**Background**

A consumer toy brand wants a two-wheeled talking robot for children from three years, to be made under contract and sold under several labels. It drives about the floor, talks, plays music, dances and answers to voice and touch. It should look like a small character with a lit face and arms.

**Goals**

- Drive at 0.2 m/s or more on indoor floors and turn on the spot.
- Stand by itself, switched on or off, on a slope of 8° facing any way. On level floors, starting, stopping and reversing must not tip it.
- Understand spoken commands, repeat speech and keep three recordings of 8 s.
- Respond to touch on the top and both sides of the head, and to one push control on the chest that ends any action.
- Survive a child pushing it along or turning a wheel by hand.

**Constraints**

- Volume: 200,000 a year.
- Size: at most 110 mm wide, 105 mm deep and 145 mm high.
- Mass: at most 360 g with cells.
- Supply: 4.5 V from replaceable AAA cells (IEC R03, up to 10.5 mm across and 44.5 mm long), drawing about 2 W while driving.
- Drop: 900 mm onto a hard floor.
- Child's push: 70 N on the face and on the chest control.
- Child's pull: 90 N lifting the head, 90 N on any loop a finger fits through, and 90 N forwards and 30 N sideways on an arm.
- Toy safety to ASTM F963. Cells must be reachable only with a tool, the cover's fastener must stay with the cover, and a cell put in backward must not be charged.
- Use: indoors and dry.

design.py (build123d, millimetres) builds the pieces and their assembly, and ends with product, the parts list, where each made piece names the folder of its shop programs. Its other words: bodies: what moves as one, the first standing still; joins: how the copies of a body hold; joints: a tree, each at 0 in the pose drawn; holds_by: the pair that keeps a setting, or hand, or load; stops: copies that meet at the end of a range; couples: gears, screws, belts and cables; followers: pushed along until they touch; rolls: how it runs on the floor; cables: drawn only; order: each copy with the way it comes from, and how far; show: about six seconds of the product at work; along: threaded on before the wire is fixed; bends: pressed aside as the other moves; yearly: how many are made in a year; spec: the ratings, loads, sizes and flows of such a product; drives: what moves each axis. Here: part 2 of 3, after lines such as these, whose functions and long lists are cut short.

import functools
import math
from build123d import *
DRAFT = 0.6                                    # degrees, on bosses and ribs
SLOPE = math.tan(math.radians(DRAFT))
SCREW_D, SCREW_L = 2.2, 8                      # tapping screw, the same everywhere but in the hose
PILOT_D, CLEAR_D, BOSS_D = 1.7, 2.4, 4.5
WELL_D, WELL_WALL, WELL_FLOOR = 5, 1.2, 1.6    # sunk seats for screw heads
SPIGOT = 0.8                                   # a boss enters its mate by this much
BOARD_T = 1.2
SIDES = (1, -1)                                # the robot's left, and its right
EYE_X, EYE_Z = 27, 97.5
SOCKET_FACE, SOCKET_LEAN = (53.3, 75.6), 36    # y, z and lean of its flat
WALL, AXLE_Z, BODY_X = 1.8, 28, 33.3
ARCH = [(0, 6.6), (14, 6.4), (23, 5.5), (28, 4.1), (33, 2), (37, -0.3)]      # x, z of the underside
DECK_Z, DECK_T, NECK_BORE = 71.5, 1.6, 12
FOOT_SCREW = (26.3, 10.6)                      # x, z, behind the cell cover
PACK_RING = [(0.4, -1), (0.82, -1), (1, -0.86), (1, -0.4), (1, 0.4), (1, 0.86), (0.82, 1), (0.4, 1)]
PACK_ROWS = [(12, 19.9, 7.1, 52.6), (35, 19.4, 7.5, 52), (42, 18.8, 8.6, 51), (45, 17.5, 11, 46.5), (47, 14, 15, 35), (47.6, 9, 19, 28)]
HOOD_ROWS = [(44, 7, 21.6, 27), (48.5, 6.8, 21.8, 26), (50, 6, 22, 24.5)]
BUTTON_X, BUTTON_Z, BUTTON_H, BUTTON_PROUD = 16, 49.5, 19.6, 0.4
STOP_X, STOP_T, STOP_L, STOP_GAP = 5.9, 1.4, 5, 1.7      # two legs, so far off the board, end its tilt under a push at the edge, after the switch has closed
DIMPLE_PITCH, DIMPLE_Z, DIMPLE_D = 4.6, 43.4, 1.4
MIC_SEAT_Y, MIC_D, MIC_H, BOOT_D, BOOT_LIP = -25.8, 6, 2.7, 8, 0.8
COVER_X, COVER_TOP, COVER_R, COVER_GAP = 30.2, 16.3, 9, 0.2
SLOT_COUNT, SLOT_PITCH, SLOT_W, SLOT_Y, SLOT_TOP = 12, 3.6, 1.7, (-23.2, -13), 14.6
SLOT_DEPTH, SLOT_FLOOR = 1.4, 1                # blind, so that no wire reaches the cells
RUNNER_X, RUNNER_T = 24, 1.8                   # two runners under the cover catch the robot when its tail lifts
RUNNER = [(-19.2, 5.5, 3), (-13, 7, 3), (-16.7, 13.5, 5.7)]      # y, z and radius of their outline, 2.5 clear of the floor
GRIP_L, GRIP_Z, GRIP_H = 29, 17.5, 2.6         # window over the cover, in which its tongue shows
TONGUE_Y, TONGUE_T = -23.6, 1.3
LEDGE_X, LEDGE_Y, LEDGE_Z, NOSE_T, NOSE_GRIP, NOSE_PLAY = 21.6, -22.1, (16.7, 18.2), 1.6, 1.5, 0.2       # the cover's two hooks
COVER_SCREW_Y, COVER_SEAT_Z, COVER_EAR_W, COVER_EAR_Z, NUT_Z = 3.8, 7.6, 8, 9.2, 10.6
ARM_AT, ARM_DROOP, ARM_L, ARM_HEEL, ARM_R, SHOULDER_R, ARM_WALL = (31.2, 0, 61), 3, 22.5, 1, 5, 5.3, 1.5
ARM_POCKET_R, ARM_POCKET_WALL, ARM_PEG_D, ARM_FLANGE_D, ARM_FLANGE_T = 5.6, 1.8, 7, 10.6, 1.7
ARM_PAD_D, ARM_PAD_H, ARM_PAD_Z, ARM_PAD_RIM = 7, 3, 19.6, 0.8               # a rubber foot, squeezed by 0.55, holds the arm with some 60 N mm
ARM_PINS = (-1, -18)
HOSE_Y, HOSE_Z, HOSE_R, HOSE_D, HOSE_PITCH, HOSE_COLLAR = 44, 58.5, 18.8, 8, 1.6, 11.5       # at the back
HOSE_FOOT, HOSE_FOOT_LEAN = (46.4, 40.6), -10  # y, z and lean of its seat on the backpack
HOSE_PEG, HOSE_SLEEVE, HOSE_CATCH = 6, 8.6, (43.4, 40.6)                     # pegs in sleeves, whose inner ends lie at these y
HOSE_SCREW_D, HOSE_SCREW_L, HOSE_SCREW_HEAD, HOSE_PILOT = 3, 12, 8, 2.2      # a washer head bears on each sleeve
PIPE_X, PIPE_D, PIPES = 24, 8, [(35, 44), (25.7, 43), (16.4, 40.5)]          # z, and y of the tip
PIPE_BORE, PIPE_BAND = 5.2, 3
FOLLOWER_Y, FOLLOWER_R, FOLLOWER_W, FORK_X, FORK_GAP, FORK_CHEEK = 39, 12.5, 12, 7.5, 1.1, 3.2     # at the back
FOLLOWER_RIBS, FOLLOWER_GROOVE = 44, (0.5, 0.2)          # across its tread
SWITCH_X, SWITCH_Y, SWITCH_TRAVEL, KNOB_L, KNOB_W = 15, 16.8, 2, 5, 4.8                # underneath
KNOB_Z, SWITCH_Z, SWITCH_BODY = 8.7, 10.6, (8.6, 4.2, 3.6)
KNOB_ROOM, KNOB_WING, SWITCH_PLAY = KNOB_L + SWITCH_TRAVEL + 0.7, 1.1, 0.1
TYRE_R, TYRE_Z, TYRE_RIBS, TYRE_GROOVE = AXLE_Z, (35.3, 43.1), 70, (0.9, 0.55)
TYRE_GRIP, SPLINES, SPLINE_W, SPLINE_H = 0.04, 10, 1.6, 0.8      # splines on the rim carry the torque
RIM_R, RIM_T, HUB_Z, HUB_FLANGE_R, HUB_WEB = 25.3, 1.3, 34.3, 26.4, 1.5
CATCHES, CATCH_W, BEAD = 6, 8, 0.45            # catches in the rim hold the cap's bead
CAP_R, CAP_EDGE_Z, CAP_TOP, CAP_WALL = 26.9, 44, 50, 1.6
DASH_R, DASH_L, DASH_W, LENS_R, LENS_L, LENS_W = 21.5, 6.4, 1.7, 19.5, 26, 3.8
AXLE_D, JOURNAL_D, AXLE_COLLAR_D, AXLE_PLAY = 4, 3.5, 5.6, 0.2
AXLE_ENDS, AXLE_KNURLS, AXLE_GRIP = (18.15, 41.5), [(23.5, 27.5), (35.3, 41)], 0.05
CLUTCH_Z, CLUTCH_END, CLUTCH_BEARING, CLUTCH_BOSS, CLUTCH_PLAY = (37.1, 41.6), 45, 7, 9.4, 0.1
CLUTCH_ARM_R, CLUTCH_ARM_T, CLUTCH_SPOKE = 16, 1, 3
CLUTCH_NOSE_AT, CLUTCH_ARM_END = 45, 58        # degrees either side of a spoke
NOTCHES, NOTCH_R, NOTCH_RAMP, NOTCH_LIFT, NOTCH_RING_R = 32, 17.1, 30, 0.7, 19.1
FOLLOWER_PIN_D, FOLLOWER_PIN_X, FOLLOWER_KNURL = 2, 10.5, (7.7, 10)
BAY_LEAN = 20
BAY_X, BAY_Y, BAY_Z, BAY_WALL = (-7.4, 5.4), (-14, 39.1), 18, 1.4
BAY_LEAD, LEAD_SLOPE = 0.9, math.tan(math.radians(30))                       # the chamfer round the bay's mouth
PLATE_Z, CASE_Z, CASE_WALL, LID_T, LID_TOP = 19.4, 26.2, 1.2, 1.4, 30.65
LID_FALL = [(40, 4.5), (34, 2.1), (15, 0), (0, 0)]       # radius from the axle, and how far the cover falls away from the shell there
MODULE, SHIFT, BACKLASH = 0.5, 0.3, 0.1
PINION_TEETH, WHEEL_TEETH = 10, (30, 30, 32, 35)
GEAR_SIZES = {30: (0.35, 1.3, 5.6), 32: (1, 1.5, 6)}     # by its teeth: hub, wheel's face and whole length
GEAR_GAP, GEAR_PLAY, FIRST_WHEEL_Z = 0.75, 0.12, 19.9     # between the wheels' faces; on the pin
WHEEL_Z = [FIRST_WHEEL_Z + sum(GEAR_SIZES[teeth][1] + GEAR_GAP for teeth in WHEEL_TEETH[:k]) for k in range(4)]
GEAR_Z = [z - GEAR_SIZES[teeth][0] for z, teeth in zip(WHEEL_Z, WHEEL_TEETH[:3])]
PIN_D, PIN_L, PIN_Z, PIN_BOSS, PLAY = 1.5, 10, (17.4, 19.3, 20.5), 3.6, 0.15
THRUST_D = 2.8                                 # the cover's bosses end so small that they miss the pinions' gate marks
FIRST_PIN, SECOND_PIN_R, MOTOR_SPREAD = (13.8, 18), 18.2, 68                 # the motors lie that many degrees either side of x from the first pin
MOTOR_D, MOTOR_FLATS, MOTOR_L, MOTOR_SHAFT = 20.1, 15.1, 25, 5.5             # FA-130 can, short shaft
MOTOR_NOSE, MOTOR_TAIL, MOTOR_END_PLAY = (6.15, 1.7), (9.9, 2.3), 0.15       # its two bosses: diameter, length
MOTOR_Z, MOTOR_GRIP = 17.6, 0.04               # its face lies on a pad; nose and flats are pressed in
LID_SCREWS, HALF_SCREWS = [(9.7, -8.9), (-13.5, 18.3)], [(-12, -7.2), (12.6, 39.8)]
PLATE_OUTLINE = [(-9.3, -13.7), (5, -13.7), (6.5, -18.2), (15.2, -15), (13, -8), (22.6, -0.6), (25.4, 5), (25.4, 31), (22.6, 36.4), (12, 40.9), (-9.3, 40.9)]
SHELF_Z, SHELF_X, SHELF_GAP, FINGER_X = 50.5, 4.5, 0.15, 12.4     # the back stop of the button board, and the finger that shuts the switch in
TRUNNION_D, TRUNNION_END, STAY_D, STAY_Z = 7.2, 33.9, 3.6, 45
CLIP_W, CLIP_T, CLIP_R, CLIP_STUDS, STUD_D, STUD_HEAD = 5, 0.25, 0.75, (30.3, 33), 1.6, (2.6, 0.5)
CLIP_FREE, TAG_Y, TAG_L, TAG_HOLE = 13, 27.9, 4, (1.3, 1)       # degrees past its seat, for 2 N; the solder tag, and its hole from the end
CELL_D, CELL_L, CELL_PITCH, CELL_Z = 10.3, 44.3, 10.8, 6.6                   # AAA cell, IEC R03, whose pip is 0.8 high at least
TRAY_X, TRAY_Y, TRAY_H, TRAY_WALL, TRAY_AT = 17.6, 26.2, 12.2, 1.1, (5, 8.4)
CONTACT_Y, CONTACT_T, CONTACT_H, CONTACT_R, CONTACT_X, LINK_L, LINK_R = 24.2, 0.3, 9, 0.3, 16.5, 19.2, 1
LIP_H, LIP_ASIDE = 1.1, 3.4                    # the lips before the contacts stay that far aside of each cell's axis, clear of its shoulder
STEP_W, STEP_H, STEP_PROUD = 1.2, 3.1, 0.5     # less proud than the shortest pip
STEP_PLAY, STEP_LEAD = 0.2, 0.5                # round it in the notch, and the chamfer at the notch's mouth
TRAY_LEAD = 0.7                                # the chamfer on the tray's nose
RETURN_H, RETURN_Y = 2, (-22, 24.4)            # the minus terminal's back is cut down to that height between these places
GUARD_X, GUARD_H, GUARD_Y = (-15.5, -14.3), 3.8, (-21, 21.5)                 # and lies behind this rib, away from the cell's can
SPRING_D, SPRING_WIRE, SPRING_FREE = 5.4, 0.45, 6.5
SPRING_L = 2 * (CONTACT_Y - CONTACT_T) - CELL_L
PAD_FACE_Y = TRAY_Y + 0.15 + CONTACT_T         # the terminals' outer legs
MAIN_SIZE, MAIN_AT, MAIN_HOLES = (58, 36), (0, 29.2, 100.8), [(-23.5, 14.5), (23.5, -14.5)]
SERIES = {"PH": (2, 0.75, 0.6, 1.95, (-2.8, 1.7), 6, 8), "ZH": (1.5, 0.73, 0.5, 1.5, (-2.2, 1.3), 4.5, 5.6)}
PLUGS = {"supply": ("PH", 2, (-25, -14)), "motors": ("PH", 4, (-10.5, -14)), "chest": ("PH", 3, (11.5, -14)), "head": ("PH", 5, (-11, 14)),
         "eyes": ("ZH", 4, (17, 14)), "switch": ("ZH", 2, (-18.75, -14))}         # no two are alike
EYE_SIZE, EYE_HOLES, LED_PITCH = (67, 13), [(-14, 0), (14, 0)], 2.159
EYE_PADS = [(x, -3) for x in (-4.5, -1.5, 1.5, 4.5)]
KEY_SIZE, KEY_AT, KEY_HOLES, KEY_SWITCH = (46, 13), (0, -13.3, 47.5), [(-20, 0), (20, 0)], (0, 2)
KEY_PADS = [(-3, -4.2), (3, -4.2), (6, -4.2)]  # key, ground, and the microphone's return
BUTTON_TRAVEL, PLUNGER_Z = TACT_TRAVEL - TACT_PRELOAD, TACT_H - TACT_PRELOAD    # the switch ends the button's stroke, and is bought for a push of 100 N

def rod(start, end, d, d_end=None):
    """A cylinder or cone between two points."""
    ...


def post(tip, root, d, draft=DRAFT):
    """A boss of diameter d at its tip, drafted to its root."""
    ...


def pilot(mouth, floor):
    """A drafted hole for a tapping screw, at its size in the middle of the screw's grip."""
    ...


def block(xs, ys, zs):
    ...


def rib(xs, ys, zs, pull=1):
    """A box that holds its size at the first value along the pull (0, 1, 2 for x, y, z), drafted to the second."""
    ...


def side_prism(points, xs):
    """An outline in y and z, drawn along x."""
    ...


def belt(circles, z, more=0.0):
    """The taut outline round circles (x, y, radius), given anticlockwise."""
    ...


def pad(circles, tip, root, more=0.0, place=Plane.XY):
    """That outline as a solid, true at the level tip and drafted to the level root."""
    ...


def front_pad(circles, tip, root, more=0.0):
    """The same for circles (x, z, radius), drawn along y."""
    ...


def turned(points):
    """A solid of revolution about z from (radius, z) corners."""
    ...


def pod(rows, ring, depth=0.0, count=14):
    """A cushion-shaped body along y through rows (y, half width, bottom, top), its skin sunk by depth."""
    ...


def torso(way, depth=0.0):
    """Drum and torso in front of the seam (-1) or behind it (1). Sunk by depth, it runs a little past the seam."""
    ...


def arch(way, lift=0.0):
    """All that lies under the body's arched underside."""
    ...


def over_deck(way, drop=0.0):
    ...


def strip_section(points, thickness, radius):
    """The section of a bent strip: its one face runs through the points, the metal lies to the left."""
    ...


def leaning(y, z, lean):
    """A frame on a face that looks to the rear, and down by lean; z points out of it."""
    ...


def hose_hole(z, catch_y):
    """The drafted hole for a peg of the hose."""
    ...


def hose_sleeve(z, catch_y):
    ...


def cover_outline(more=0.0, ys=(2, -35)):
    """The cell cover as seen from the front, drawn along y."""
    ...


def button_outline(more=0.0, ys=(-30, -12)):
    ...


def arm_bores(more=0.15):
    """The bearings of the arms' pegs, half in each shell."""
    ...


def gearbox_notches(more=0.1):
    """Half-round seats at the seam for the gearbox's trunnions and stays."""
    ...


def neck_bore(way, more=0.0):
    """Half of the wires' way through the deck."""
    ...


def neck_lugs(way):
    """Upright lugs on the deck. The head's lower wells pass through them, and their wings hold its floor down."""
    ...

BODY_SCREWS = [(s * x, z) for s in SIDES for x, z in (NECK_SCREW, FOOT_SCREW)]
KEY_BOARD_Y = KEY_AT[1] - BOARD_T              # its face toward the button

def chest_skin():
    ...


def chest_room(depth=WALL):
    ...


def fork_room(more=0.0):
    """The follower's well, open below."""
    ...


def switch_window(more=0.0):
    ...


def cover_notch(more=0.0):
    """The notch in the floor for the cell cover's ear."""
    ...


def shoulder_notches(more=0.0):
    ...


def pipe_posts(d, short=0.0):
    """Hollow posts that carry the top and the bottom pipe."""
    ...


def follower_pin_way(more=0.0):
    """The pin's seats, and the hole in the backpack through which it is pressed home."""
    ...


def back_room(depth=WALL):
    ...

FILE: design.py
@functools.cache
def make_rear_body():
    foot_x, foot_z = FOOT_SCREW
    long, wide, high = SWITCH_BODY
    around = lambda half: (SWITCH_X - half, SWITCH_X + half)
    with BuildPart() as cradle:                # the slide switch's ribbed pocket
        add(rib(around(long / 2 + 1.5), (SWITCH_Y - wide / 2 - 1.6, 46), (5, SWITCH_Z + high + 1.4)))
        add(block(around(long / 2 + SWITCH_PLAY), (0, SWITCH_Y + wide / 2), (SWITCH_Z, SWITCH_Z + high + 2 * SWITCH_PLAY)), mode=Mode.SUBTRACT)
        add(rib(around(KNOB_ROOM / 2 + 0.05), (SWITCH_Y + wide - 0.3, 0), (KNOB_Z, SWITCH_Z - 0.6)), mode=Mode.SUBTRACT)
        add(rib(around(KNOB_L / 2 + SWITCH_TRAVEL / 2 + 0.2), (SWITCH_Y + wide - 0.3, 0), (KNOB_Z + 0.5, SWITCH_Z + high - 0.3)), mode=Mode.SUBTRACT)
        add(rib(around(long / 2 - 1.2), (50, 0), (KNOB_Z + 0.9, 20)), mode=Mode.SUBTRACT)
    with BuildPart() as room:
        add(back_room())
        add(cradle.part, mode=Mode.SUBTRACT)
        add(hose_sleeve(HOSE_FOOT[1], HOSE_CATCH[1]), mode=Mode.SUBTRACT)
        for s in SIDES:
            add(post((s * foot_x, -SPIGOT, foot_z), (s * foot_x, 30, foot_z), BOSS_D), mode=Mode.SUBTRACT)
            add(rib((s * foot_x, s * 35), (0, 30), (foot_z - 0.5, foot_z + 0.5)), mode=Mode.SUBTRACT)
            for z in (ARM_AT[2] - 2.3, ARM_AT[2] + 2.3):       # the rear half of the arm's bearing
                add(rib((s * (ARM_AT[0] - ARM_POCKET_R - ARM_POCKET_WALL), s * 35), (0, 40), (z - 0.6, z + 0.6)), mode=Mode.SUBTRACT)
    with BuildPart() as shell:
        add(torso(1))
        add(pod(PACK_ROWS, PACK_RING, count=10))
        add(pod(HOOD_ROWS, PACK_RING, count=4))
        add([arch(1), over_deck(1), fork_room()], mode=Mode.SUBTRACT)
        add([post((x, y, z), (x, 22, z), d) for x, z, y, d in pipe_posts(PIPE_BORE - 0.1)])
        add(room.part, mode=Mode.SUBTRACT)
        add([post((x, y, z), (x, 22, z), d) for x, z, y, d in pipe_posts(PIPE_BORE - 2.6, 1.3)], mode=Mode.SUBTRACT)
        add([neck_bore(1), cover_notch(), switch_window(), follower_pin_way(), *gearbox_notches(), *shoulder_notches(), *arm_bores()], mode=Mode.SUBTRACT)
        add(hose_hole(HOSE_FOOT[1], HOSE_CATCH[1]), mode=Mode.SUBTRACT)
        add(neck_lugs(1))
        for x, z in BODY_SCREWS:
            add(rod((x, -SPIGOT, z), (x, 0.1, z), BOSS_D - 0.1))
            if z > DECK_Z:
                add(post((x, SCREW_L + 0.3, z), (x, 1, z), BOSS_D))
            add(pilot((x, -SPIGOT, z), (x, SCREW_L - 1 if z > DECK_Z else 11, z)), mode=Mode.SUBTRACT)
    return shell.part


@functools.cache
def make_chest_button():
    plunger_y = KEY_BOARD_Y - PLUNGER_Z
    with BuildPart() as button:
        add(button_outline() & torso(-1, -BUTTON_PROUD))
        chamfer(button.faces().sort_by(Axis.Y)[0].edges(), BUTTON_PROUD - 0.1)
        add(button_outline(1.2) & torso(-1, WALL + 0.02))       # flange
        add(torso(-1, WALL + 1.1), mode=Mode.SUBTRACT)
        add(button_outline(-1.2) & torso(-1, 1.2), mode=Mode.SUBTRACT)
        add(post((0, plunger_y, BUTTON_Z), (0, -23.6, BUTTON_Z), 2.8))       # stem
        for s in SIDES:
            leg = [(s * STOP_X, BUTTON_Z + up * (STOP_L - STOP_T) / 2, STOP_T / 2) for up in SIDES]
            add(front_pad(leg, KEY_BOARD_Y - STOP_GAP, -27) & torso(-1, 0.6))
        for k in (-1, 0, 1):
            add(rod((k * DIMPLE_PITCH, -26.2, DIMPLE_Z), (k * DIMPLE_PITCH, -28, DIMPLE_Z), DIMPLE_D - 0.2, DIMPLE_D + 0.4), mode=Mode.SUBTRACT)
    return button.part


GEARBOX = Plane((0, 0, AXLE_Z), (0, math.cos(math.radians(BAY_LEAN)), -math.sin(math.radians(BAY_LEAN))), (1, 0, 0))


def from_gearbox(x, y, z=0.0):
    return GEARBOX.from_local_coords((x, y, z))


def cover_ear(more=0.0, zs=(5, COVER_EAR_Z)):
    return Solid.extrude(Face(belt([(0, 0.4, COVER_EAR_W / 2 + more), (0, COVER_SCREW_Y, COVER_EAR_W / 2 + more)], zs[0])), (0, 0, zs[1] - zs[0]))


def cover_slots(more=0.0):
    places = [(k - (SLOT_COUNT - 1) / 2) * SLOT_PITCH for k in range(SLOT_COUNT)]
    return [pad([(x, SLOT_Y[0] + 1 + abs(x) / 40, SLOT_W / 2), (x, SLOT_Y[1], SLOT_W / 2)], SLOT_TOP, 4, more) - chest_room(SLOT_DEPTH + more) for x in places]


def cover_runners():
    """Round-nosed blades, rooted in the middle of the cover's wall."""
    outline = Solid.extrude(Face(Plane.YZ.offset(-30) * belt(RUNNER, 0)), (60, 0, 0))
    return [(outline & rib((s * (RUNNER_X - RUNNER_T / 2), s * (RUNNER_X + RUNNER_T / 2)), (-30, -5), (2, 20), 2)) - chest_room(WALL / 2) for s in SIDES]


@functools.cache
def make_cell_cover():
    low, high = (from_gearbox(x, TRAY_AT[1] - TRAY_Y - 0.1) for x in (TRAY_AT[0] - 1, TRAY_AT[0] - 7))
    with BuildPart() as cover:
        add(chest_skin())
        add(cover_outline(ys=(-COVER_GAP, -35)), mode=Mode.INTERSECT)
        with BuildPart(mode=Mode.PRIVATE) as room:
            add(chest_room(WALL - 0.2))
            reach = SLOT_COUNT * SLOT_PITCH / 2 + 0.3
            add(rib((-reach, reach), (-30, SLOT_Y[1] + 2), (SLOT_TOP + 1, 4), 2) - chest_room(SLOT_DEPTH + SLOT_FLOOR), mode=Mode.SUBTRACT)
            for s in SIDES:                    # ribs that hold the cartridge against its clips
                seat = side_prism([(high.Y - 1, 0), (low.Y + 1, 0), (low.Y, low.Z), (high.Y, high.Z)], (-20, 20))
                add(seat & rib((s * 2 * SLOT_PITCH - 0.55, s * 2 * SLOT_PITCH + 0.55), (-20, 0), (14, 5), 2), mode=Mode.SUBTRACT)
        add(room.part, mode=Mode.SUBTRACT)
        add(rib((-GRIP_L / 2 - 1, GRIP_L / 2 + 1), (TONGUE_Y, TONGUE_Y + TONGUE_T), (GRIP_Z + GRIP_H + 0.5, 11), 2) & torso(-1, 0.6))
        neck, tip, under = LEDGE_Y + NOSE_PLAY, LEDGE_Y - NOSE_GRIP, LEDGE_Z[1] + NOSE_PLAY
        for s in SIDES:                        # hooks over the shell's ledges
            across = rib((s * (LEDGE_X - NOSE_T / 2), s * (LEDGE_X + NOSE_T / 2)), (-30, -17.2), (under + 2.8, 5), 2)
            add(across & side_prism([(neck, 5), (-10, 5), (-10, 25), (tip + 0.6, 25), (tip, under + 0.3), (tip + 0.3, under), (neck, under)], (-40, 40)) & chest_room(WALL / 2))
            add(across & chest_room(WALL / 2) & cover_outline(ys=(-COVER_GAP, -35)))
        add(cover_runners())
        add(cover_ear(zs=(ARCH[0][1] + 0.1, COVER_EAR_Z)))
        add(rod((0, COVER_SCREW_Y, 5), (0, COVER_SCREW_Y, COVER_SEAT_Z), 4.6), mode=Mode.SUBTRACT)
        add(rod((0, COVER_SCREW_Y, COVER_EAR_Z - 0.5), (0, COVER_SCREW_Y, 12), 4.6), mode=Mode.SUBTRACT)
        add(rod((0, COVER_SCREW_Y, 5), (0, COVER_SCREW_Y, 12), 2.5), mode=Mode.SUBTRACT)
        add(cover_slots(), mode=Mode.SUBTRACT)
    return cover.part


def arm_body(depth=0.0):
    """The arm's capsule about y, with the two grooves at its shoulder."""
    r, big, ring = ARM_R - depth, SHOULDER_R - depth, -4.5
    with BuildPart() as arm:
        with BuildSketch():
            with BuildLine():
                RadiusArc((0, -ARM_L - r), (r, -ARM_L), -r)
                steps = [(r, ARM_HEEL)] if depth else [(r, ring - 0.6), (r - 0.2, ring - 0.3), (big, ring + 0.4), (big, ARM_HEEL - 0.8), (big - 0.2, ARM_HEEL - 0.4), (big, ARM_HEEL)]
                Polyline((r, -ARM_L), *steps)
                RadiusArc(steps[-1], (0, ARM_HEEL + steps[-1][0]), -steps[-1][0])
                Line((0, ARM_HEEL + steps[-1][0]), (0, -ARM_L - r))
            make_face()
        revolve(axis=Axis.Y)
    return arm.part


ARM_PEG_L = ARM_POCKET_R + ARM_POCKET_WALL + 0.05


@functools.cache
def make_arm_half(up):
    """The half with pins (up = 1) or with sockets (-1); turned over, the pair serves the other side."""
    with BuildPart() as half:
        add(arm_body())
        peg, rim, end = ARM_PEG_D / 2, ARM_FLANGE_D / 2, ARM_PEG_L + ARM_FLANGE_T
        add(Rot(0, -90, 0) * turned([(0, 1), (peg, 1), (peg, ARM_PEG_L), (rim, ARM_PEG_L), (rim, end - 0.7), (rim - 1.3, end), (0, end)]))
        add(arm_body(ARM_WALL), mode=Mode.SUBTRACT)
        split(bisect_by=Plane.XY, keep=Keep.TOP if up > 0 else Keep.BOTTOM)
        for y in ARM_PINS:
            add(post((0, y, 0), (0, y, up * (ARM_R - 1)), 1.9 if up > 0 else 3.4))
            if up > 0:
                add(Pos(0, y) * turned([(0, 0), (0.75, 0), (0.75, -1.7), (0.5, -2.1), (0, -2.1)]))
            else:
                add(rod((0, y, 0), (0, y, -3.4), 1.56), mode=Mode.SUBTRACT)
    return half.part


@functools.cache
def make_hose():
    """A corrugated loop; it is built about x, and its ends lie on the head's and the backpack's seats."""
    ends = [(SOCKET_FACE, SOCKET_LEAN, HOSE_CATCH[0]), (HOSE_FOOT, HOSE_FOOT_LEAN, HOSE_CATCH[1])]
    step = math.degrees(HOSE_PITCH / HOSE_R)
    at = lambda angle: Vector(0, HOSE_Y + HOSE_R * math.cos(math.radians(angle)), HOSE_Z + HOSE_R * math.sin(math.radians(angle)))
    with BuildPart() as hose:
        with BuildSketch(Plane(at(-88), (1, 0, 0), at(-87.9) - at(-88.1))):
            Circle(HOSE_D / 2 - 0.45)
        revolve(axis=Axis((0, HOSE_Y, HOSE_Z), (1, 0, 0)), revolution_arc=158)
        add([rod(at(k * step - step * 0.28), at(k * step + step * 0.28), HOSE_D) for k in range(-13, 10)])
        for (y, z), lean, _ in ends:
            seat = leaning(y, z, lean)
            add(seat * turned([(0, -1), (HOSE_COLLAR / 2, -1), (HOSE_COLLAR / 2, 1), (HOSE_D / 2 + 0.5, 2.6), (0, 2.6)]))
            add(seat * block((-9, 9), (-9, 9), (-12, 0.05)), mode=Mode.SUBTRACT)
        for (y, z), _, catch in ends:          # pegs, each with the pilot of its screw
            add(rod((0, catch + 0.05, z), (0, y + 2, z), HOSE_PEG))
            add(post((0, catch + HOSE_SCREW_L + 0.3, z), (0, catch, z), HOSE_PILOT - 0.1), mode=Mode.SUBTRACT)
    return hose.part


@functools.cache
def make_exhaust(side):
    x = side * PIPE_X
    with BuildPart() as exhaust:
        for z, tip in PIPES:
            band, r = tip - PIPE_BAND, PIPE_D / 2
            outline = [(0, 20), (r - 0.15 - SLOPE * (band - 21), 20), (r - 0.15, band - 0.8), (r + 0.1, band - 0.6), (r + 0.1, band + 0.4), (r - 0.2, band + 0.6), (r - 0.25, tip - 0.6), (r - 0.8, tip), (0, tip)]
            add(Plane((x, 0, z), z_dir=(0, 1, 0)) * turned(outline))
        for (upper, tip), (lower, _) in zip(PIPES, PIPES[1:]):
            add(rib((x - 0.7, x + 0.7), (20, tip - PIPE_BAND), (lower + 3, upper - 3)))
        add(torso(1, -0.08), mode=Mode.SUBTRACT)
        add([post((x, tip - 1.4, z), (x, 19, z), PIPE_BORE) for z, tip in PIPES], mode=Mode.SUBTRACT)
    return exhaust.part


@functools.cache
def make_follower():
    r, half, hole, (groove_w, groove_h) = FOLLOWER_R, FOLLOWER_W / 2, FOLLOWER_PIN_D / 2 + 0.09, FOLLOWER_GROOVE
    crown = lambda sink: [(r - 0.7 - sink, half), (r - 0.2 - sink, half / 2), (r - sink, 0)]
    with BuildPart() as groove:
        with BuildSketch(Plane.XZ):
            with BuildLine():
                ThreePointArc(*crown(groove_h))
                Polyline(crown(groove_h)[0], (r + 1, half), (r + 1, 0), crown(groove_h)[2])
            make_face()
            mirror(about=Plane.XZ)
        extrude(amount=groove_w / 2, both=True)
    with BuildPart() as follower:
        with BuildSketch(Plane.XZ):
            with BuildLine():
                ThreePointArc(*crown(0))
                Polyline(crown(0)[0], (r - 4, half), (r - 4.1, 2), (hole + 2.7, 2), (hole + 2.55, FORK_X - 0.3), (hole + 0.3, FORK_X - 0.3), (hole + 0.07, FORK_X - 0.7), (hole, 0), (r, 0))
            make_face()
            mirror(about=Plane.XZ)
        revolve(axis=Axis.Z)
        with PolarLocations(0, FOLLOWER_RIBS, 180 / FOLLOWER_RIBS):
            add(groove.part, mode=Mode.SUBTRACT)
    return follower.part


@functools.cache
def make_switch_knob():                        # z = 0 on the floor's inside
    with BuildPart() as knob:
        with BuildSketch():                    # wings
            RectangleRounded(KNOB_L, KNOB_W + 2 * KNOB_WING, 0.5)
        extrude(amount=SWITCH_Z - KNOB_Z - 0.15)
        with BuildSketch():
            RectangleRounded(KNOB_L, KNOB_W, 0.5)
        extrude(amount=-2.9, taper=1)
        with Locations((0, 0, 1)):             # fork for the switch's lever
            Box(1.7, 2 * KNOB_W, 2, mode=Mode.SUBTRACT)
    return knob.part


@functools.cache
def make_mic_boot():
    with BuildPart() as boot:
        add(turned([(1.8, 0), (BOOT_D / 2 - 0.3, 0), (BOOT_D / 2 + 0.04, 0.4), (BOOT_D / 2 + 0.04, BOOT_LIP + MIC_H), (MIC_D / 2 - 0.17, BOOT_LIP + MIC_H), (MIC_D / 2 - 0.17, BOOT_LIP), (1.8, BOOT_LIP)]))
    return boot.part


# ================================================================ wheels
BEAD_Z = TYRE_Z[1] - 1.6                       # where the cap's bead catches under the rim's


def splines(more=0.0):
    spline = rib((RIM_R - 0.5, RIM_R + SPLINE_H + more), (-SPLINE_W / 2 - more, SPLINE_W / 2 + more), (TYRE_Z[1], TYRE_Z[0]), 2)
    return [spline.rotate(Axis.Z, 360 * k / SPLINES) for k in range(SPLINES)]

@functools.cache
def make_tyre():
    inner, outer = TYRE_Z
    with BuildPart() as tyre:
        add(turned([(RIM_R - TYRE_GRIP, inner), (TYRE_R - 0.8, inner), (TYRE_R, inner + 0.8), (TYRE_R, outer - 0.8), (TYRE_R - 0.8, outer), (RIM_R - TYRE_GRIP, outer)]))
        with BuildSketch(Plane.XY.offset(inner)):
            with PolarLocations(TYRE_R, TYRE_RIBS, 180 / TYRE_RIBS):
                Trapezoid(TYRE_GROOVE[0] + 0.5, 2 * TYRE_GROOVE[1], 72, rotation=90)
        extrude(amount=outer - inner, mode=Mode.SUBTRACT)
        add(splines(0.05), mode=Mode.SUBTRACT)
    return tyre.part


def catch_windows(more=0.0):
    """The windows in the hub's web through which the undersides of its catches are formed."""
    bore, low, top = RIM_R - RIM_T + 0.05 + more, HUB_Z - 1, BEAD_Z + 0.25 + more
    inner, half, flare = bore - 2.2 - 2 * more, CATCH_W / 2 + 0.1 + more, (top - low) * math.tan(math.radians(3))
    ring = turned([(inner - flare, low), (bore + 0.1, low), (bore, BEAD_Z + more), (bore - BEAD - 0.15, top), (inner, top)])
    window = ring & side_prism([(-half - flare, low), (half + flare, low), (half, top + 0.1), (-half, top + 0.1)], (0, TYRE_R))
    return [window.rotate(Axis.Z, 360 * (k + 0.5) / CATCHES) for k in range(CATCHES)]


NOTCH_HALF = NOTCH_R * math.sin(math.pi / NOTCHES)
NOTCH_ROOT = NOTCH_R * math.cos(math.pi / NOTCHES) + NOTCH_HALF * math.tan(math.radians(NOTCH_RAMP))


def notches(z):
    """The clutch's ring of notches at that level."""
    more = SLOPE * (z - CLUTCH_Z[0])
    return Wire.make_polygon([Vector((NOTCH_R if k % 2 else NOTCH_ROOT) + more, 0, z).rotate(Axis.Z, 180 * k / NOTCHES) for k in range(2 * NOTCHES)])


@functools.cache
def make_wheel_hub():
    """It turns on the clutch spider when the clutch slips."""
    inner, outer = TYRE_Z
    bore, web, top = RIM_R - RIM_T, HUB_Z + HUB_WEB, CLUTCH_Z[1] + 0.2
    hole, thrust = (CLUTCH_BEARING + CLUTCH_PLAY) / 2, CLUTCH_Z[0] - CLUTCH_PLAY
    catch = turned([(bore + 0.3, BEAD_Z - 0.3), (bore + 0.3, outer), (bore - 0.1, outer), (bore - BEAD, outer - 0.8), (bore - BEAD, BEAD_Z - 0.3)]) & block((0, TYRE_R), (-CATCH_W / 2, CATCH_W / 2), TYRE_Z)
    with BuildPart() as hub:                   # all but its flange
        add(turned([(hole, HUB_Z), (HUB_FLANGE_R, HUB_Z), (HUB_FLANGE_R, inner), (RIM_R + 0.04, inner), (RIM_R - 0.05, outer), (bore + 0.04, outer), (bore - 0.04, web),
                    (hole + 1.5, web), (hole + 1.45, thrust), (hole, thrust)]))
        add(post((0, 0, top), (0, 0, web), 2 * NOTCH_RING_R) - Solid.make_loft([notches(web - 0.5), notches(top + 0.5)], ruled=True))
        with PolarLocations(0, CATCHES):
            add(rib((NOTCH_RING_R - 0.4, bore + 0.5), (-0.45, 0.45), (web + 2.8, web - 0.5), 2))
            add(rib((hole + 1, NOTCH_ROOT + 0.4), (-0.45, 0.45), (thrust - 0.2, web - 0.5), 2))
        with PolarLocations(0, CATCHES, 180 / CATCHES):
            add(catch)
        add(catch_windows(), mode=Mode.SUBTRACT)
        add(splines())
    return hub.part


@functools.cache
def make_clutch_spider():
    tip, flank = NOTCH_R + NOTCH_LIFT, lambda r: (NOTCH_ROOT - r) / math.tan(math.radians(NOTCH_RAMP))
    reach = TYRE_R * math.tan(math.radians(CLUTCH_ARM_END))
    with BuildPart() as spider:
        with BuildSketch(Plane.XY.offset(CLUTCH_Z[0])):
            Circle(CLUTCH_ARM_R + CLUTCH_ARM_T / 2)
            Circle(CLUTCH_ARM_R - CLUTCH_ARM_T / 2, mode=Mode.SUBTRACT)
            Polygon((0, 0), (TYRE_R, -reach), (TYRE_R, reach), align=None, mode=Mode.INTERSECT)
            for s in SIDES:
                Polygon(*[(r, side * flank(r)) for side in SIDES for r in (tip, CLUTCH_ARM_R)[::side]], align=None, rotation=s * CLUTCH_NOSE_AT)
            mirror(about=Plane.YZ)
            Rectangle(2 * CLUTCH_ARM_R, CLUTCH_SPOKE)
            Circle(CLUTCH_BOSS / 2)
        extrude(amount=CLUTCH_Z[1] - CLUTCH_Z[0])
        fillet([edge for edge in spider.edges().filter_by(Axis.Z) if abs(abs(edge.center().Y) - CLUTCH_SPOKE / 2) < 0.01], 0.8)
        r = CLUTCH_BEARING / 2
        add(turned([(0, HUB_Z), (r - 0.3, HUB_Z), (r, HUB_Z + 0.3), (r, CLUTCH_END - 0.5), (r - 0.5, CLUTCH_END), (0, CLUTCH_END)]))
        r, floor = (AXLE_D - AXLE_GRIP) / 2, CLUTCH_END - 1.5       # the seat, and a step that stops the axle's end
        add(turned([(0, HUB_Z), (r + 0.35, HUB_Z), (r, HUB_Z + 0.7), (r, AXLE_ENDS[1] - 0.3), (r - 0.3, AXLE_ENDS[1]), (1.2, AXLE_ENDS[1]), (1.1, floor), (0, floor)]), mode=Mode.SUBTRACT)
    return spider.part


def cap_dome(depth=0.0):
    rise = CAP_TOP - CAP_EDGE_Z
    radius = (CAP_R ** 2 + rise ** 2) / (2 * rise)
    return Pos(0, 0, CAP_TOP - radius) * Solid.make_sphere(radius - depth, angle1=30)


@functools.cache
def make_wheel_cap():
    skirt, seat = RIM_R - RIM_T - BEAD - 0.08, TYRE_Z[1]
    with BuildPart() as cap:
        add(turned([(0, BEAD_Z - 2), (skirt - 0.2, BEAD_Z - 2), (skirt + BEAD + 0.03, BEAD_Z - 0.5), (skirt + BEAD + 0.03, BEAD_Z - 0.05), (skirt, BEAD_Z + 0.15),
                    (skirt, seat), (CAP_R, seat), (CAP_R - 0.05, seat + 0.6), (CAP_R - 0.5, seat + 1.2), (CAP_R - 0.7, CAP_TOP + 1), (0, CAP_TOP + 1)]))
        add(cap_dome(), mode=Mode.INTERSECT)
        add(post((0, 0, CAP_TOP), (0, 0, BEAD_Z - 3), 2 * skirt - 2.7) & cap_dome(CAP_WALL), mode=Mode.SUBTRACT)
        hole, mouth = (CLUTCH_BEARING + CLUTCH_PLAY) / 2, CLUTCH_Z[1] + CLUTCH_PLAY      # its bearing on the clutch spider
        add(turned([(hole + 0.3, mouth), (hole + 1.05, mouth), (hole + 1.13, CAP_TOP - 1), (hole - 0.04, CAP_TOP - 1), (hole + 0.04, mouth + 0.3)]))
        with BuildSketch(Plane.XY.offset(seat)) as marks:
            with Locations((-DASH_R, 0)):
                SlotOverall(DASH_L, DASH_W)
            with BuildLine():
                ThreePointArc((LENS_R, -LENS_L / 2), (LENS_R + LENS_W, 0), (LENS_R, LENS_L / 2))
                Line((LENS_R, LENS_L / 2), (LENS_R, -LENS_L / 2))
            make_face()
        add(extrude(amount=10, dir=(0, 0, 1), mode=Mode.PRIVATE) - cap_dome(0.45), mode=Mode.SUBTRACT)
    return cap.part


def pin_outline(d, ends):
    return [corner for end, way in zip(ends, SIDES) for corner in [(0, end), (0.4 * d, end), (d / 2, end + way * 0.4)][::way]]


FOLLOWER_PIN_OUTLINE = pin_outline(FOLLOWER_PIN_D, (-FOLLOWER_PIN_X, FOLLOWER_PIN_X))


@functools.cache
def make_follower_pin():                       # knurled at the end that goes in last
    with BuildPart() as pin:
        add(turned(FOLLOWER_PIN_OUTLINE))
    return pin.part


# ================================================================ gearbox
def mesh_distance(teeth):
    return MODULE * (PINION_TEETH + teeth) / 2


def next_pin(pin, distance, radius):
    """The point at that distance from the pin and that radius from the axle, further round anticlockwise."""
    r = math.hypot(*pin)
    angle = math.atan2(pin[1], pin[0]) + math.acos((r * r + radius * radius - distance * distance) / (2 * r * radius))
    return radius * math.cos(angle), radius * math.sin(angle)


SECOND_PIN = next_pin(FIRST_PIN, mesh_distance(WHEEL_TEETH[1]), SECOND_PIN_R)
PINS = [FIRST_PIN, SECOND_PIN, next_pin(SECOND_PIN, mesh_distance(WHEEL_TEETH[2]), mesh_distance(WHEEL_TEETH[3]))]
MOTOR_AT = {side: tuple(Vector(*FIRST_PIN) + Vector(mesh_distance(WHEEL_TEETH[0]), 0).rotate(Axis.Z, -side * MOTOR_SPREAD))[:2] for side in SIDES}
RATIO = math.prod(teeth / PINION_TEETH for teeth in WHEEL_TEETH)
tip_room = lambda teeth: MODULE * teeth / 2 + 0.8
CASE = [(0, 0, tip_room(WHEEL_TEETH[3])), (*MOTOR_AT[1], 3.6), (*PINS[0], tip_room(WHEEL_TEETH[0])), (*MOTOR_AT[-1], 3.6),
        (*PINS[1], tip_room(WHEEL_TEETH[1])), (*PINS[2], tip_room(WHEEL_TEETH[2]))]
BAY_MIDDLE = sum(BAY_X) / 2
to_gearbox = lambda y, z: tuple(GEARBOX.to_local_coords(Vector(0, y, z)))[:2]


def gear_outline(teeth, topped=0.0):
    """Involute teeth of 20 degrees, one centred on x; pinions are shifted out and wheels in."""
    shift, pressure = SHIFT if teeth == PINION_TEETH else -SHIFT, math.radians(20)
    pitch = MODULE * teeth / 2
    base, tip, root = pitch * math.cos(pressure), pitch + MODULE * (1 + shift) - topped, pitch - MODULE * (1.25 - shift)
    involute = lambda r: math.tan(math.acos(min(base / r, 1))) - math.acos(min(base / r, 1))
    half = lambda r: (MODULE * (math.pi / 2 + 2 * shift * math.tan(pressure)) - BACKLASH / 2) / (2 * pitch) + involute(pitch) - involute(r)
    start, edges = max(base, root), []
    radii = [start + (tip - start) * f for f in (0, 0.2, 0.55, 1)]
    for k in range(teeth):
        on = lambda r, hand, k=k: Vector(r, 0).rotate(Axis.Z, 360 * k / teeth + hand * math.degrees(half(r)))
        edges += [Edge.make_spline([on(r, hand) for r in radii]) for hand in SIDES]
        edges += [Edge.make_line(on(tip, -1), on(tip, 1)), Edge.make_line(on(root, 1), on(root, -1, k + 1))]
        edges += [Edge.make_line(on(root, hand), on(start, hand)) for hand in SIDES if start > root]
    return Face(Wire(edges))


def bore(d, zs, drafted=False):
    """A bore with a lead-in at each end; drafted, it has its size in the middle and widens upward."""
    low, high = zs
    r0, r1 = (d / 2 + s * drafted * SLOPE * (high - low) / 2 for s in (-1, 1))
    return turned([(0, low), (r0 + 0.2, low), (r0, low + 0.2), (r1, high - 0.2), (r1 + 0.2, high), (0, high)])


PINION_L, PINION_TOPPED = 3.6, 0.15            # topped, so that it passes the hole for the motor's nose
PINION_Z = MOTOR_Z + MOTOR_SHAFT - PINION_L    # flush with the shaft's end


@functools.cache
def make_motor_pinion():
    with BuildPart() as pinion:
        extrude(gear_outline(PINION_TEETH, PINION_TOPPED), amount=PINION_L, dir=(0, 0, 1))
        add(bore(1.95, (0, PINION_L)), mode=Mode.SUBTRACT)
    return pinion.part


@functools.cache
def make_double_gear(teeth):
    hub, face, length = GEAR_SIZES[teeth]
    with BuildPart() as gear:
        Cylinder(PIN_BOSS / 2, hub, align=(Align.CENTER, Align.CENTER, Align.MIN))
        extrude(Pos(0, 0, hub) * gear_outline(teeth), amount=face, dir=(0, 0, 1))
        extrude(Pos(0, 0, hub + face) * gear_outline(PINION_TEETH), amount=length - hub - face, dir=(0, 0, 1))
        add(bore(PIN_D + GEAR_PLAY, (0, length)), mode=Mode.SUBTRACT)
    return gear.part


OUTPUT_Z = (23.3, WHEEL_Z[3], GEAR_Z[2] + GEAR_SIZES[WHEEL_TEETH[2]][2])     # the hub's end, and the wheel's two faces
OUTPUT_HUB_D, OUTPUT_WEB_R, OUTPUT_WEB_Z = 5.3, 6.5, 27.8


@functools.cache
def make_output_gear():
    with BuildPart() as gear:
        add(rod((0, 0, OUTPUT_Z[0]), (0, 0, OUTPUT_Z[2]), OUTPUT_HUB_D))
        extrude(Pos(0, 0, OUTPUT_Z[1]) * gear_outline(WHEEL_TEETH[3]), amount=OUTPUT_Z[2] - OUTPUT_Z[1], dir=(0, 0, 1))
        add(bore(JOURNAL_D - AXLE_GRIP, (OUTPUT_Z[0], OUTPUT_WEB_Z)), mode=Mode.SUBTRACT)
        add(post((0, 0, OUTPUT_WEB_Z), (0, 0, OUTPUT_Z[2]), 2 * OUTPUT_WEB_R, 5), mode=Mode.SUBTRACT)
    return gear.part


AXLE_OUTLINE = [*pin_outline(JOURNAL_D, AXLE_ENDS)[:3], (JOURNAL_D / 2, OUTPUT_WEB_Z), (AXLE_COLLAR_D / 2, OUTPUT_WEB_Z),
                (AXLE_COLLAR_D / 2, OUTPUT_Z[2]), (AXLE_D / 2, OUTPUT_Z[2]), *pin_outline(AXLE_D, AXLE_ENDS)[3:]]


@functools.cache
def make_half_axle():
    """Knurled under the output gear and the clutch spider. Its collar lies between the gear and the cover, and so holds it both ways."""
    with BuildPart() as axle:
        add(turned(AXLE_OUTLINE))
    return axle.part


def upright_frame(y, z):
    """An upright frame at that place in the robot, within the gearbox's: x to the rear, y up, z along the axle."""
    return Pos(*to_gearbox(y, z)) * Rot(0, 0, BAY_LEAN)


def nut_frame():
    return upright_frame(COVER_SCREW_Y, NUT_Z)


def nut_lug_core(more=0.0):
    return nut_frame() * rib((-2.05 - more, 2.05 + more), (-more, 1.7 + more), (3.8 - more, PLATE_Z + 1), 2)


def bay_mouth(more=0.0):
    """The chamfer on a side plate at the mouth of the bay."""
    edge, rise = PLATE_OUTLINE[0][1], BAY_LEAD + more
    return side_prism([(edge - 1, BAY_Z - 0.5), (edge + (rise + 0.5) / LEAD_SLOPE, BAY_Z - 0.5), (edge, BAY_Z + rise), (edge - 1, BAY_Z + rise)], (BAY_X[0] - more, BAY_X[1] + more))


def half_screw_holes(side, more=0.0):
    """The left half has the screws' wells; the right half's bosses are cored from outside."""
    floor, d = (SPIGOT + WELL_FLOOR, WELL_D) if side > 0 else (SCREW_L + 0.5, 2.4)
    return [post((x, y, floor - more), (x, y, PLATE_Z + 1), d + 2 * more) for x, y in HALF_SCREWS]


@functools.cache
def make_gearbox_half(side, staked=True):
    """Half of the cell bay, a motor's cradle and one gear case. The studs of the bay clip are heat-staked over it."""
    (front, rear), (mouth, end), flat = BAY_X, BAY_Y, MOTOR_FLATS / 2 + 0.05
    (mx, my), (ax, ay) = MOTOR_AT[side], to_gearbox(*ARM_AT[1:])
    lug_foot = COVER_EAR_Z - NUT_Z
    with BuildPart() as half:
        with BuildSketch(Plane.XY.offset(BAY_Z)):
            Polygon(*PLATE_OUTLINE, align=None)
            with Locations(*HALF_SCREWS, *LID_SCREWS):
                Circle(WELL_D / 2 + WELL_WALL + 0.6)
            with Locations((ax, ay)):
                Circle(ARM_PAD_D / 2 + 2)
            add(Face(belt(CASE, 0, CASE_WALL + 0.5)))
        extrude(amount=PLATE_Z - BAY_Z, dir=(0, 0, 1))
        # the bay: front, end and rear wall
        add(rib((front - BAY_WALL, front - 0.2), (mouth, end + BAY_WALL), (0, BAY_Z), 2))
        add(rib((front - BAY_WALL, rear + BAY_WALL), (end + 0.2, end + BAY_WALL), (0, BAY_Z), 2))
        add(rib((rear + 0.2, rear + BAY_WALL), (mouth, end + BAY_WALL), (0, BAY_Z), 2))
        with BuildSketch():                    # lead-in for the cartridge
            Polygon(*[(BAY_MIDDLE + s * ((rear - front) / 2 + 0.2 + BAY_LEAD - LEAD_SLOPE * up), mouth + up) for s in SIDES for up in (-0.6, 3)[::s]], align=None)
        extrude(amount=BAY_Z, taper=DRAFT, mode=Mode.SUBTRACT)
        add(bay_mouth(), mode=Mode.SUBTRACT)
        if side > 0:                           # a key, so that the cartridge goes in one way only
            add(block((front - 0.5, front + 1.6), (mouth + 2.5, end - 5), (BAY_Z - 1.3, BAY_Z)))
        # the motor's pad, ribs with crush beads on its flats, and a ring for the other motor's rear boss
        add(post((mx, my, MOTOR_Z), (mx, my, BAY_Z), MOTOR_NOSE[0] + 5))
        add([rib((rear + 1, mx + 4), (my + s * (flat + 0.1), my + s * (flat + 1.2)), (BAY_Z - 10, BAY_Z), 2) for s in SIDES])
        beads = [(mx + dx, my + s * (MOTOR_FLATS / 2 - MOTOR_GRIP + 0.5)) for s in SIDES for dx in (-3, 3)]
        add([rod((*at, BAY_Z - 6), (*at, BAY_Z), 0.7, 1.02) for at in beads])
        (ox, oy), ring = MOTOR_AT[-side], MOTOR_L - MOTOR_Z + MOTOR_END_PLAY
        add(post((ox, oy, ring), (ox, oy, BAY_Z), MOTOR_TAIL[0] + 3, 1.2))
        add([post((ox, oy, BAY_Z), (ox, oy, 0), MOTOR_TAIL[0] - 0.3, 1.2), rod((ox, oy, ring), (ox, oy, ring + 1.4), MOTOR_TAIL[0] + 1.6, MOTOR_TAIL[0] - 0.2)], mode=Mode.SUBTRACT)
        add(Pos(mx, my) * bore(MOTOR_NOSE[0] - MOTOR_GRIP, (MOTOR_Z, PLATE_Z)), mode=Mode.SUBTRACT)
        # a shelf behind the button board takes the finger's force
        add(upright_frame(KEY_AT[1] + SHELF_GAP, SHELF_Z) * rib((0, 20), (-0.6, 0.6), (SHELF_X, BAY_Z), 2) & block((-40, front - 0.6), (-40, 60), (0, BAY_Z)))
        # the seat of the arm's pad, on a gusset
        add(post((ax, ay, ARM_PAD_Z + ARM_PAD_RIM), (ax, ay, PLATE_Z), ARM_PAD_D + 2))
        add(post((ax, ay, ARM_PAD_Z), (ax, ay, ARM_PAD_Z + 1), ARM_PAD_D + 0.1), mode=Mode.SUBTRACT)
        gusset = Face(Wire.make_polygon([(front - 1, ay - 2, BAY_Z - 8), (front - 1, ay - 2, BAY_Z), (ax - ARM_PAD_D / 2, ay - 2, BAY_Z)]))
        add(Solid.extrude(gusset, (0, 4, 0)) & rib((-20, 0), (ay - 0.5, ay + 0.5), (BAY_Z - 8, BAY_Z), 2))
        # the lug that traps the cover's nut
        add(nut_frame() * rib((-3.1, 4.4), (lug_foot + 0.2, 3), (0, BAY_Z), 2))
        add(nut_frame() * block((-2.9, 4), (lug_foot, 0), (0, 3)))
        if side > 0:                           # a finger shuts the slide switch into its pocket
            add(upright_frame(SWITCH_Y - SWITCH_BODY[1] / 2 - 0.25, SWITCH_Z) * rib((-6.8, 0), (0.9, 2.5), (FINGER_X, BAY_Z), 2))
        add(nut_frame() * block((-2.05, 2.05), (0, 1.7), (0, 2.45)), mode=Mode.SUBTRACT)
        add(nut_frame() * rod((0, -3, 0), (0, 3.4, 0), 2.3), mode=Mode.SUBTRACT)
        add(nut_lug_core(), mode=Mode.SUBTRACT)
        for x, y in HALF_SCREWS:
            if side > 0:
                add(post((x, y, 0), (x, y, BAY_Z), WELL_D + 2 * WELL_WALL))
                add(rod((x, y, SPIGOT), (x, y, -0.2), BOSS_D + 0.15, BOSS_D + 0.45), mode=Mode.SUBTRACT)
                add(rod((x, y, 0), (x, y, 5), CLEAR_D), mode=Mode.SUBTRACT)
            else:
                add(post((x, y, -SPIGOT), (x, y, BAY_Z), BOSS_D))
                if x < front:
                    add(rib((x + 1.8, front - 0.5), (y - 1.5, y + 1.5), (0.3, BAY_Z), 2))
                add(pilot((x, y, -SPIGOT), (x, y, SCREW_L - 1)), mode=Mode.SUBTRACT)
        add(half_screw_holes(side), mode=Mode.SUBTRACT)
        # the gear case, with the seats of pins and axle
        add(pad(CASE, CASE_Z, PLATE_Z, CASE_WALL) - pad(CASE, PLATE_Z - 0.5, CASE_Z + 0.5, -0.08))
        add([post((x, y, CASE_Z), (x, y, BAY_Z), BOSS_D + 0.6) for x, y in LID_SCREWS])
        add([pilot((x, y, CASE_Z), (x, y, PLATE_Z - 0.3)) for x, y in LID_SCREWS], mode=Mode.SUBTRACT)
        for (x, y), seat, gear in zip(PINS, PIN_Z, GEAR_Z):
            add(post((x, y, seat - 0.7), (x, y, BAY_Z), PIN_BOSS - 0.6) if seat < BAY_Z else post((x, y, gear - PLAY), (x, y, BAY_Z), PIN_BOSS, 1.2))
            add(rod((x, y, seat), (x, y, gear), PIN_D - 0.024), mode=Mode.SUBTRACT)
        add(post((0, 0, OUTPUT_Z[0] - PLAY), (0, 0, PLATE_Z), JOURNAL_D + 2.7, 1.2))
        add(bore(JOURNAL_D + AXLE_PLAY, (BAY_Z, OUTPUT_Z[0] - PLAY), True), mode=Mode.SUBTRACT)
        # window and studs for the bay clip
        add(block((BAY_MIDDLE - CLIP_W / 2 - 0.3, BAY_MIDDLE + CLIP_W / 2 + 0.3), (end - 4.6, end - 0.2), (BAY_Z, PLATE_Z)), mode=Mode.SUBTRACT)
        stud, (head_d, head_h) = STUD_D - 0.06, STUD_HEAD
        with Locations(*[(BAY_MIDDLE, y, PLATE_Z + CLIP_T) for y in CLIP_STUDS]):
            Cylinder(stud / 2, CLIP_T, align=(Align.CENTER, Align.CENTER, Align.MAX))
            Cylinder(*((head_d / 2, head_h) if staked else (stud / 2, head_h * (head_d / stud) ** 2)), align=(Align.CENTER, Align.CENTER, Align.MIN))
        if side < 0:
            mirror(about=Plane.XY, mode=Mode.REPLACE)
    return half.part


def under_roof(depth=0.0):
    return turned([(0, BAY_Z), (LID_FALL[0][0], BAY_Z), *((r, LID_TOP - depth - fall) for r, fall in LID_FALL)])


@functools.cache
def make_gear_cover(side):
    """A shallow cup, set on the gear case by the three steel pins."""
    floor, inner = LID_TOP - CASE_WALL, OUTPUT_Z[2] + PLAY
    stay, shoulder = to_gearbox(0, STAY_Z), BODY_X - WALL - 2 * PLAY
    with BuildPart() as lid:
        add(pad(CASE, LID_TOP, CASE_Z, CASE_WALL - 0.03))
        chamfer(lid.edges().group_by(Axis.Z)[-1], 1.2)
        add(under_roof(), mode=Mode.INTERSECT)
        with BuildSketch(Plane.XY.offset(CASE_Z)):
            with Locations(*LID_SCREWS):
                Circle(BOSS_D / 2 + 0.8)
                Circle(CLEAR_D / 2, mode=Mode.SUBTRACT)
        extrude(amount=LID_T)
        add(Solid.make_loft([belt(CASE, z, more) for z, more in ((CASE_Z - 0.5, 0.02), (floor - 0.5, 0), (floor, -0.5))], ruled=True) & under_roof(CASE_WALL), mode=Mode.SUBTRACT)
        for (x, y), seat, gear, teeth in zip(PINS, PIN_Z, GEAR_Z, WHEEL_TEETH):
            mouth = gear + GEAR_SIZES[teeth][2] + PLAY
            top = max(seat + PIN_L + 0.7, floor)
            add(Pos(x, y) * turned([(0, mouth), (THRUST_D / 2, mouth), (PIN_BOSS / 2, mouth + 1.4), (PIN_BOSS / 2 + 0.07, top), (0, top)]))
            add([rod((x, y, mouth), (x, y, seat + PIN_L + 0.1), PIN_D + 0.12), rod((x, y, mouth), (x, y, mouth + 0.4), PIN_D + 0.6, PIN_D)], mode=Mode.SUBTRACT)
        add(rod((0, 0, inner), (0, 0, TRUNNION_END), TRUNNION_D))
        add(post((0, 0, shoulder), (0, 0, LID_TOP), TRUNNION_D + 1.4))
        add(bore(AXLE_D + AXLE_PLAY, (inner, TRUNNION_END)), mode=Mode.SUBTRACT)
        add(post((*stay, BODY_X - 0.1), (*stay, floor + 0.3), STAY_D))
        add(post((*stay, BODY_X - 1.2), (*stay, CASE_Z), 1.4), mode=Mode.SUBTRACT)
        if side < 0:
            mirror(about=Plane.XY, mode=Mode.REPLACE)
    return lid.part


# The clip's face toward the plate and the cartridge: x along the axle, y up the bay.
CLIP_NOSE_Y = TRAY_AT[1] + PAD_FACE_Y
CLIP_LINE = [(CELL_PITCH - 1.8, CLIP_NOSE_Y + 0.75), (CELL_PITCH + 0.3, CLIP_NOSE_Y - 0.08), (PLATE_Z, BAY_Y[1] - 0.9), (PLATE_Z, TAG_Y), (PLATE_Z + TAG_L, TAG_Y)]
TAG_Z = PLATE_Z + TAG_L - TAG_HOLE[0]


@functools.cache
def make_bay_clip():
    with BuildPart() as clip:
        extrude(strip_section(CLIP_LINE, CLIP_T, CLIP_R), amount=CLIP_W / 2, both=True)
        add([rod((PLATE_Z - 1, y, 0), (PLATE_Z + 1, y, 0), STUD_D) for y in CLIP_STUDS], mode=Mode.SUBTRACT)
        add(rod((TAG_Z, TAG_Y - 1, 0), (TAG_Z, TAG_Y + 1, 0), TAG_HOLE[1]), mode=Mode.SUBTRACT)
    return clip.part


# ================================================================ cartridge
LANES = (CELL_PITCH, 0, -CELL_PITCH)
TRAY_FLOOR = 1.2
TERMINAL_TIP = CELL_PITCH / 2 + 0.8
PLUS_LINE = [(TERMINAL_TIP, CONTACT_Y - CONTACT_T), (CONTACT_X, CONTACT_Y - CONTACT_T), (CONTACT_X, PAD_FACE_Y), (TERMINAL_TIP, PAD_FACE_Y)]
MINUS_LINE = [(-TERMINAL_TIP, PAD_FACE_Y), (-CONTACT_X, PAD_FACE_Y), (-CONTACT_X, -CONTACT_Y), (-TERMINAL_TIP, -CONTACT_Y)]


STAKES = [(s * x, end) for s in SIDES for x, end in ((CELL_PITCH + 3.5, 1), (CELL_PITCH + 3.5, -1), (CELL_PITCH / 2, -s))]      # x, and which end
STAKE_W, STAKE_REACH, STAKE_H = 1.3, 0.7, 0.7
PLUS_ENDS = (1, -1, 1)                         # the end of each lane at which its cell's pip lies
STEP_NOTCH = [(s * (STEP_W / 2 + STEP_PLAY + flare), up, r) for s in (-1, 1)       # along the contact's lower edge, up from it, corner radius
              for flare, up, r in ((STEP_LEAD, 0, 0), (0, STEP_LEAD, 0), (0, STEP_H + STEP_PLAY, CONTACT_R))[::-s]]


@functools.cache
def make_cartridge(staked=True):
    """A tray for three cells abreast. The tops of six ribs are heat-staked over the contacts."""
    inside, top = TRAY_Y - TRAY_WALL - 0.1, TRAY_FLOOR + CONTACT_H
    with BuildPart() as tray:
        add(rib((-TRAY_X, TRAY_X), (-TRAY_Y, TRAY_Y), (0, TRAY_H), 2))
        add(rib((-CONTACT_X, CONTACT_X), (-inside, inside), (TRAY_FLOOR, TRAY_H + 1), 2), mode=Mode.SUBTRACT)
        add([rib((s * (CONTACT_X - 1.2), s * CONTACT_X), (inside - 1, TRAY_Y + 1), (TRAY_FLOOR, TRAY_H + 1), 2) for s in SIDES], mode=Mode.SUBTRACT)
        add(block((CONTACT_X - 0.3, TRAY_X + 1), (-30, 30), (TRAY_H - 2.2, TRAY_H + 1)), mode=Mode.SUBTRACT)
        for x, end in STAKES:
            across, back = (x - STAKE_W / 2, x + STAKE_W / 2), end * (inside + 0.3)
            tip = top + STAKE_H * (1 if staked else 1 + STAKE_REACH / (inside + 0.1 - CONTACT_Y))
            add(rib(across, (end * (CONTACT_Y + 0.12), back), (tip, TRAY_FLOOR), 2))
            if staked:
                add(block(across, (end * (CONTACT_Y - STAKE_REACH), back), (top, top + STAKE_H)))
        for s in SIDES:                        # two fins between the terminals keep a coin off them, and spare the clips
            add(rib((s * (TERMINAL_TIP - 1.8), s * (TERMINAL_TIP - 0.7)), (TRAY_Y - 0.5, BAY_Y[1] - TRAY_AT[1] - 0.4), (0, TRAY_H), 2))
        nose, run = TRAY_Y + 0.2, TRAY_LEAD / LEAD_SLOPE       # chamfers lead the nose into the bay
        with BuildSketch(Plane.XY.offset(-1)):
            Polygon((TRAY_X - 2 * TRAY_LEAD, nose + run), (TRAY_X + TRAY_LEAD, nose - 2 * run), (TRAY_X + TRAY_LEAD, nose + run), align=None)
            mirror(about=Plane.YZ)
        extrude(amount=TRAY_H + 2, dir=(0, 0, 1), taper=DRAFT, mode=Mode.SUBTRACT)
        add(side_prism([(TRAY_Y - run, 0), (TRAY_Y + 5 * run, 6 * TRAY_LEAD), (TRAY_Y + 5 * run, 0)], (-TRAY_X - 1, TRAY_X + 1)), mode=Mode.SUBTRACT)
        add(rib(GUARD_X, GUARD_Y, (GUARD_H, TRAY_FLOOR), 2) - rod((LANES[2], -30, CELL_Z), (LANES[2], 30, CELL_Z), CELL_D + 0.3))
        for s in SIDES:                        # the contacts stand between ribs on the end wall and lips on the floor
            add([block((x - 0.8, x + 0.8), (s * CONTACT_Y, s * (inside + 0.5)), (TRAY_FLOOR, TRAY_FLOOR + CONTACT_H)) & rib((x - 0.7, x + 0.7), (-30, 30), (TRAY_FLOOR + CONTACT_H, 0), 2) for x in LANES])
            for xs in ((LIP_ASIDE, CELL_PITCH - LIP_ASIDE), (CELL_PITCH + LIP_ASIDE, CONTACT_X - 0.8)):
                add([block([hand * x for x in xs], (s * (CONTACT_Y - CONTACT_T - 1), s * (CONTACT_Y - CONTACT_T - 0.05)), (TRAY_FLOOR, TRAY_FLOOR + LIP_H)) for hand in SIDES])
            with BuildPart(mode=Mode.PRIVATE) as saddle:
                add(rib((-CONTACT_X + 1.4, CONTACT_X - 1.4), (s * 12 - 0.5, s * 12 + 0.5), (CELL_Z - 2, TRAY_FLOOR), 2))
                add([rod((x, -20, CELL_Z), (x, 20, CELL_Z), CELL_D + 0.1) for x in LANES], mode=Mode.SUBTRACT)
            add(saddle.part)
        for x, end in zip(LANES, PLUS_ENDS):
            add(rib((x - STEP_W / 2, x + STEP_W / 2), (end * (CONTACT_Y - CONTACT_T - STEP_PROUD), end * inside), (TRAY_FLOOR + STEP_H, TRAY_FLOOR), 2))
    return tray.part


def step_notch():
    with BuildSketch() as notch:
        Polygon(*[corner[:2] for corner in STEP_NOTCH[::-1]], align=None)
        fillet(notch.vertices().group_by(Axis.Y)[-1], CONTACT_R)
    return notch.sketch


@functools.cache
def make_link_contact():
    with BuildPart() as link:
        with BuildSketch():
            RectangleRounded(LINK_L, CONTACT_H, LINK_R)
            with Locations((-CELL_PITCH / 2, -CONTACT_H / 2)):
                add(step_notch(), mode=Mode.SUBTRACT)
        extrude(amount=CONTACT_T)
    return link.part


@functools.cache
def make_terminal(plus):
    with BuildPart() as terminal:
        extrude(strip_section(PLUS_LINE if plus else MINUS_LINE, CONTACT_T, CONTACT_R), amount=CONTACT_H, dir=(0, 0, 1))
        if plus:
            with BuildSketch(Plane.XZ.offset(-CONTACT_Y)):
                with Locations((LANES[0], 0)):
                    add(step_notch())
            extrude(amount=CONTACT_T, mode=Mode.SUBTRACT)
        else:
            add(block((-TRAY_X, -CELL_PITCH - 4), RETURN_Y, (RETURN_H, TRAY_H)), mode=Mode.SUBTRACT)
    return terminal.part


@functools.cache
def make_cell_spring():
    with BuildPart() as spring:
        with BuildSketch():
            Circle(SPRING_D / 2)
            Circle(SPRING_D / 2 - SPRING_WIRE, mode=Mode.SUBTRACT)
        extrude(amount=SPRING_L)
    return spring.part

# ================================================================ boards
def plug_pins(name):
    series, ways, (x, y) = PLUGS[name]
    return [(x + (k - (ways - 1) / 2) * SERIES[series][0], y) for k in range(ways)]


def led_pins(x):
    return [(x + (k - 1.5) * LED_PITCH, 0) for k in range(4)]


def bare_board(size, screw_holes, lead_holes):
    with BuildPart() as board:
        with BuildSketch():
            RectangleRounded(*size, 1.5)
            for places, d in ((screw_holes, CLEAR_D), *lead_holes):
                with Locations(*places):
                    Circle(d / 2, mode=Mode.SUBTRACT)
        extrude(amount=BOARD_T)
    return board.part


@functools.cache
def make_main_board():
    return bare_board(MAIN_SIZE, MAIN_HOLES, [(plug_pins(name), SERIES[series][1]) for name, (series, *_) in PLUGS.items()])


@functools.cache
def make_eye_board():
    return bare_board(EYE_SIZE, EYE_HOLES, [(led_pins(EYE_X) + led_pins(-EYE_X), 0.9), (EYE_PADS, 0.9)])


@functools.cache
def make_button_board():
    return bare_board(KEY_SIZE, KEY_HOLES, [(KEY_PADS, 0.9)])


# ================================================================ bought parts
MOTOR_TAGS = [(8.3, s * 2.6, -MOTOR_L - 2.5) for s in SIDES]
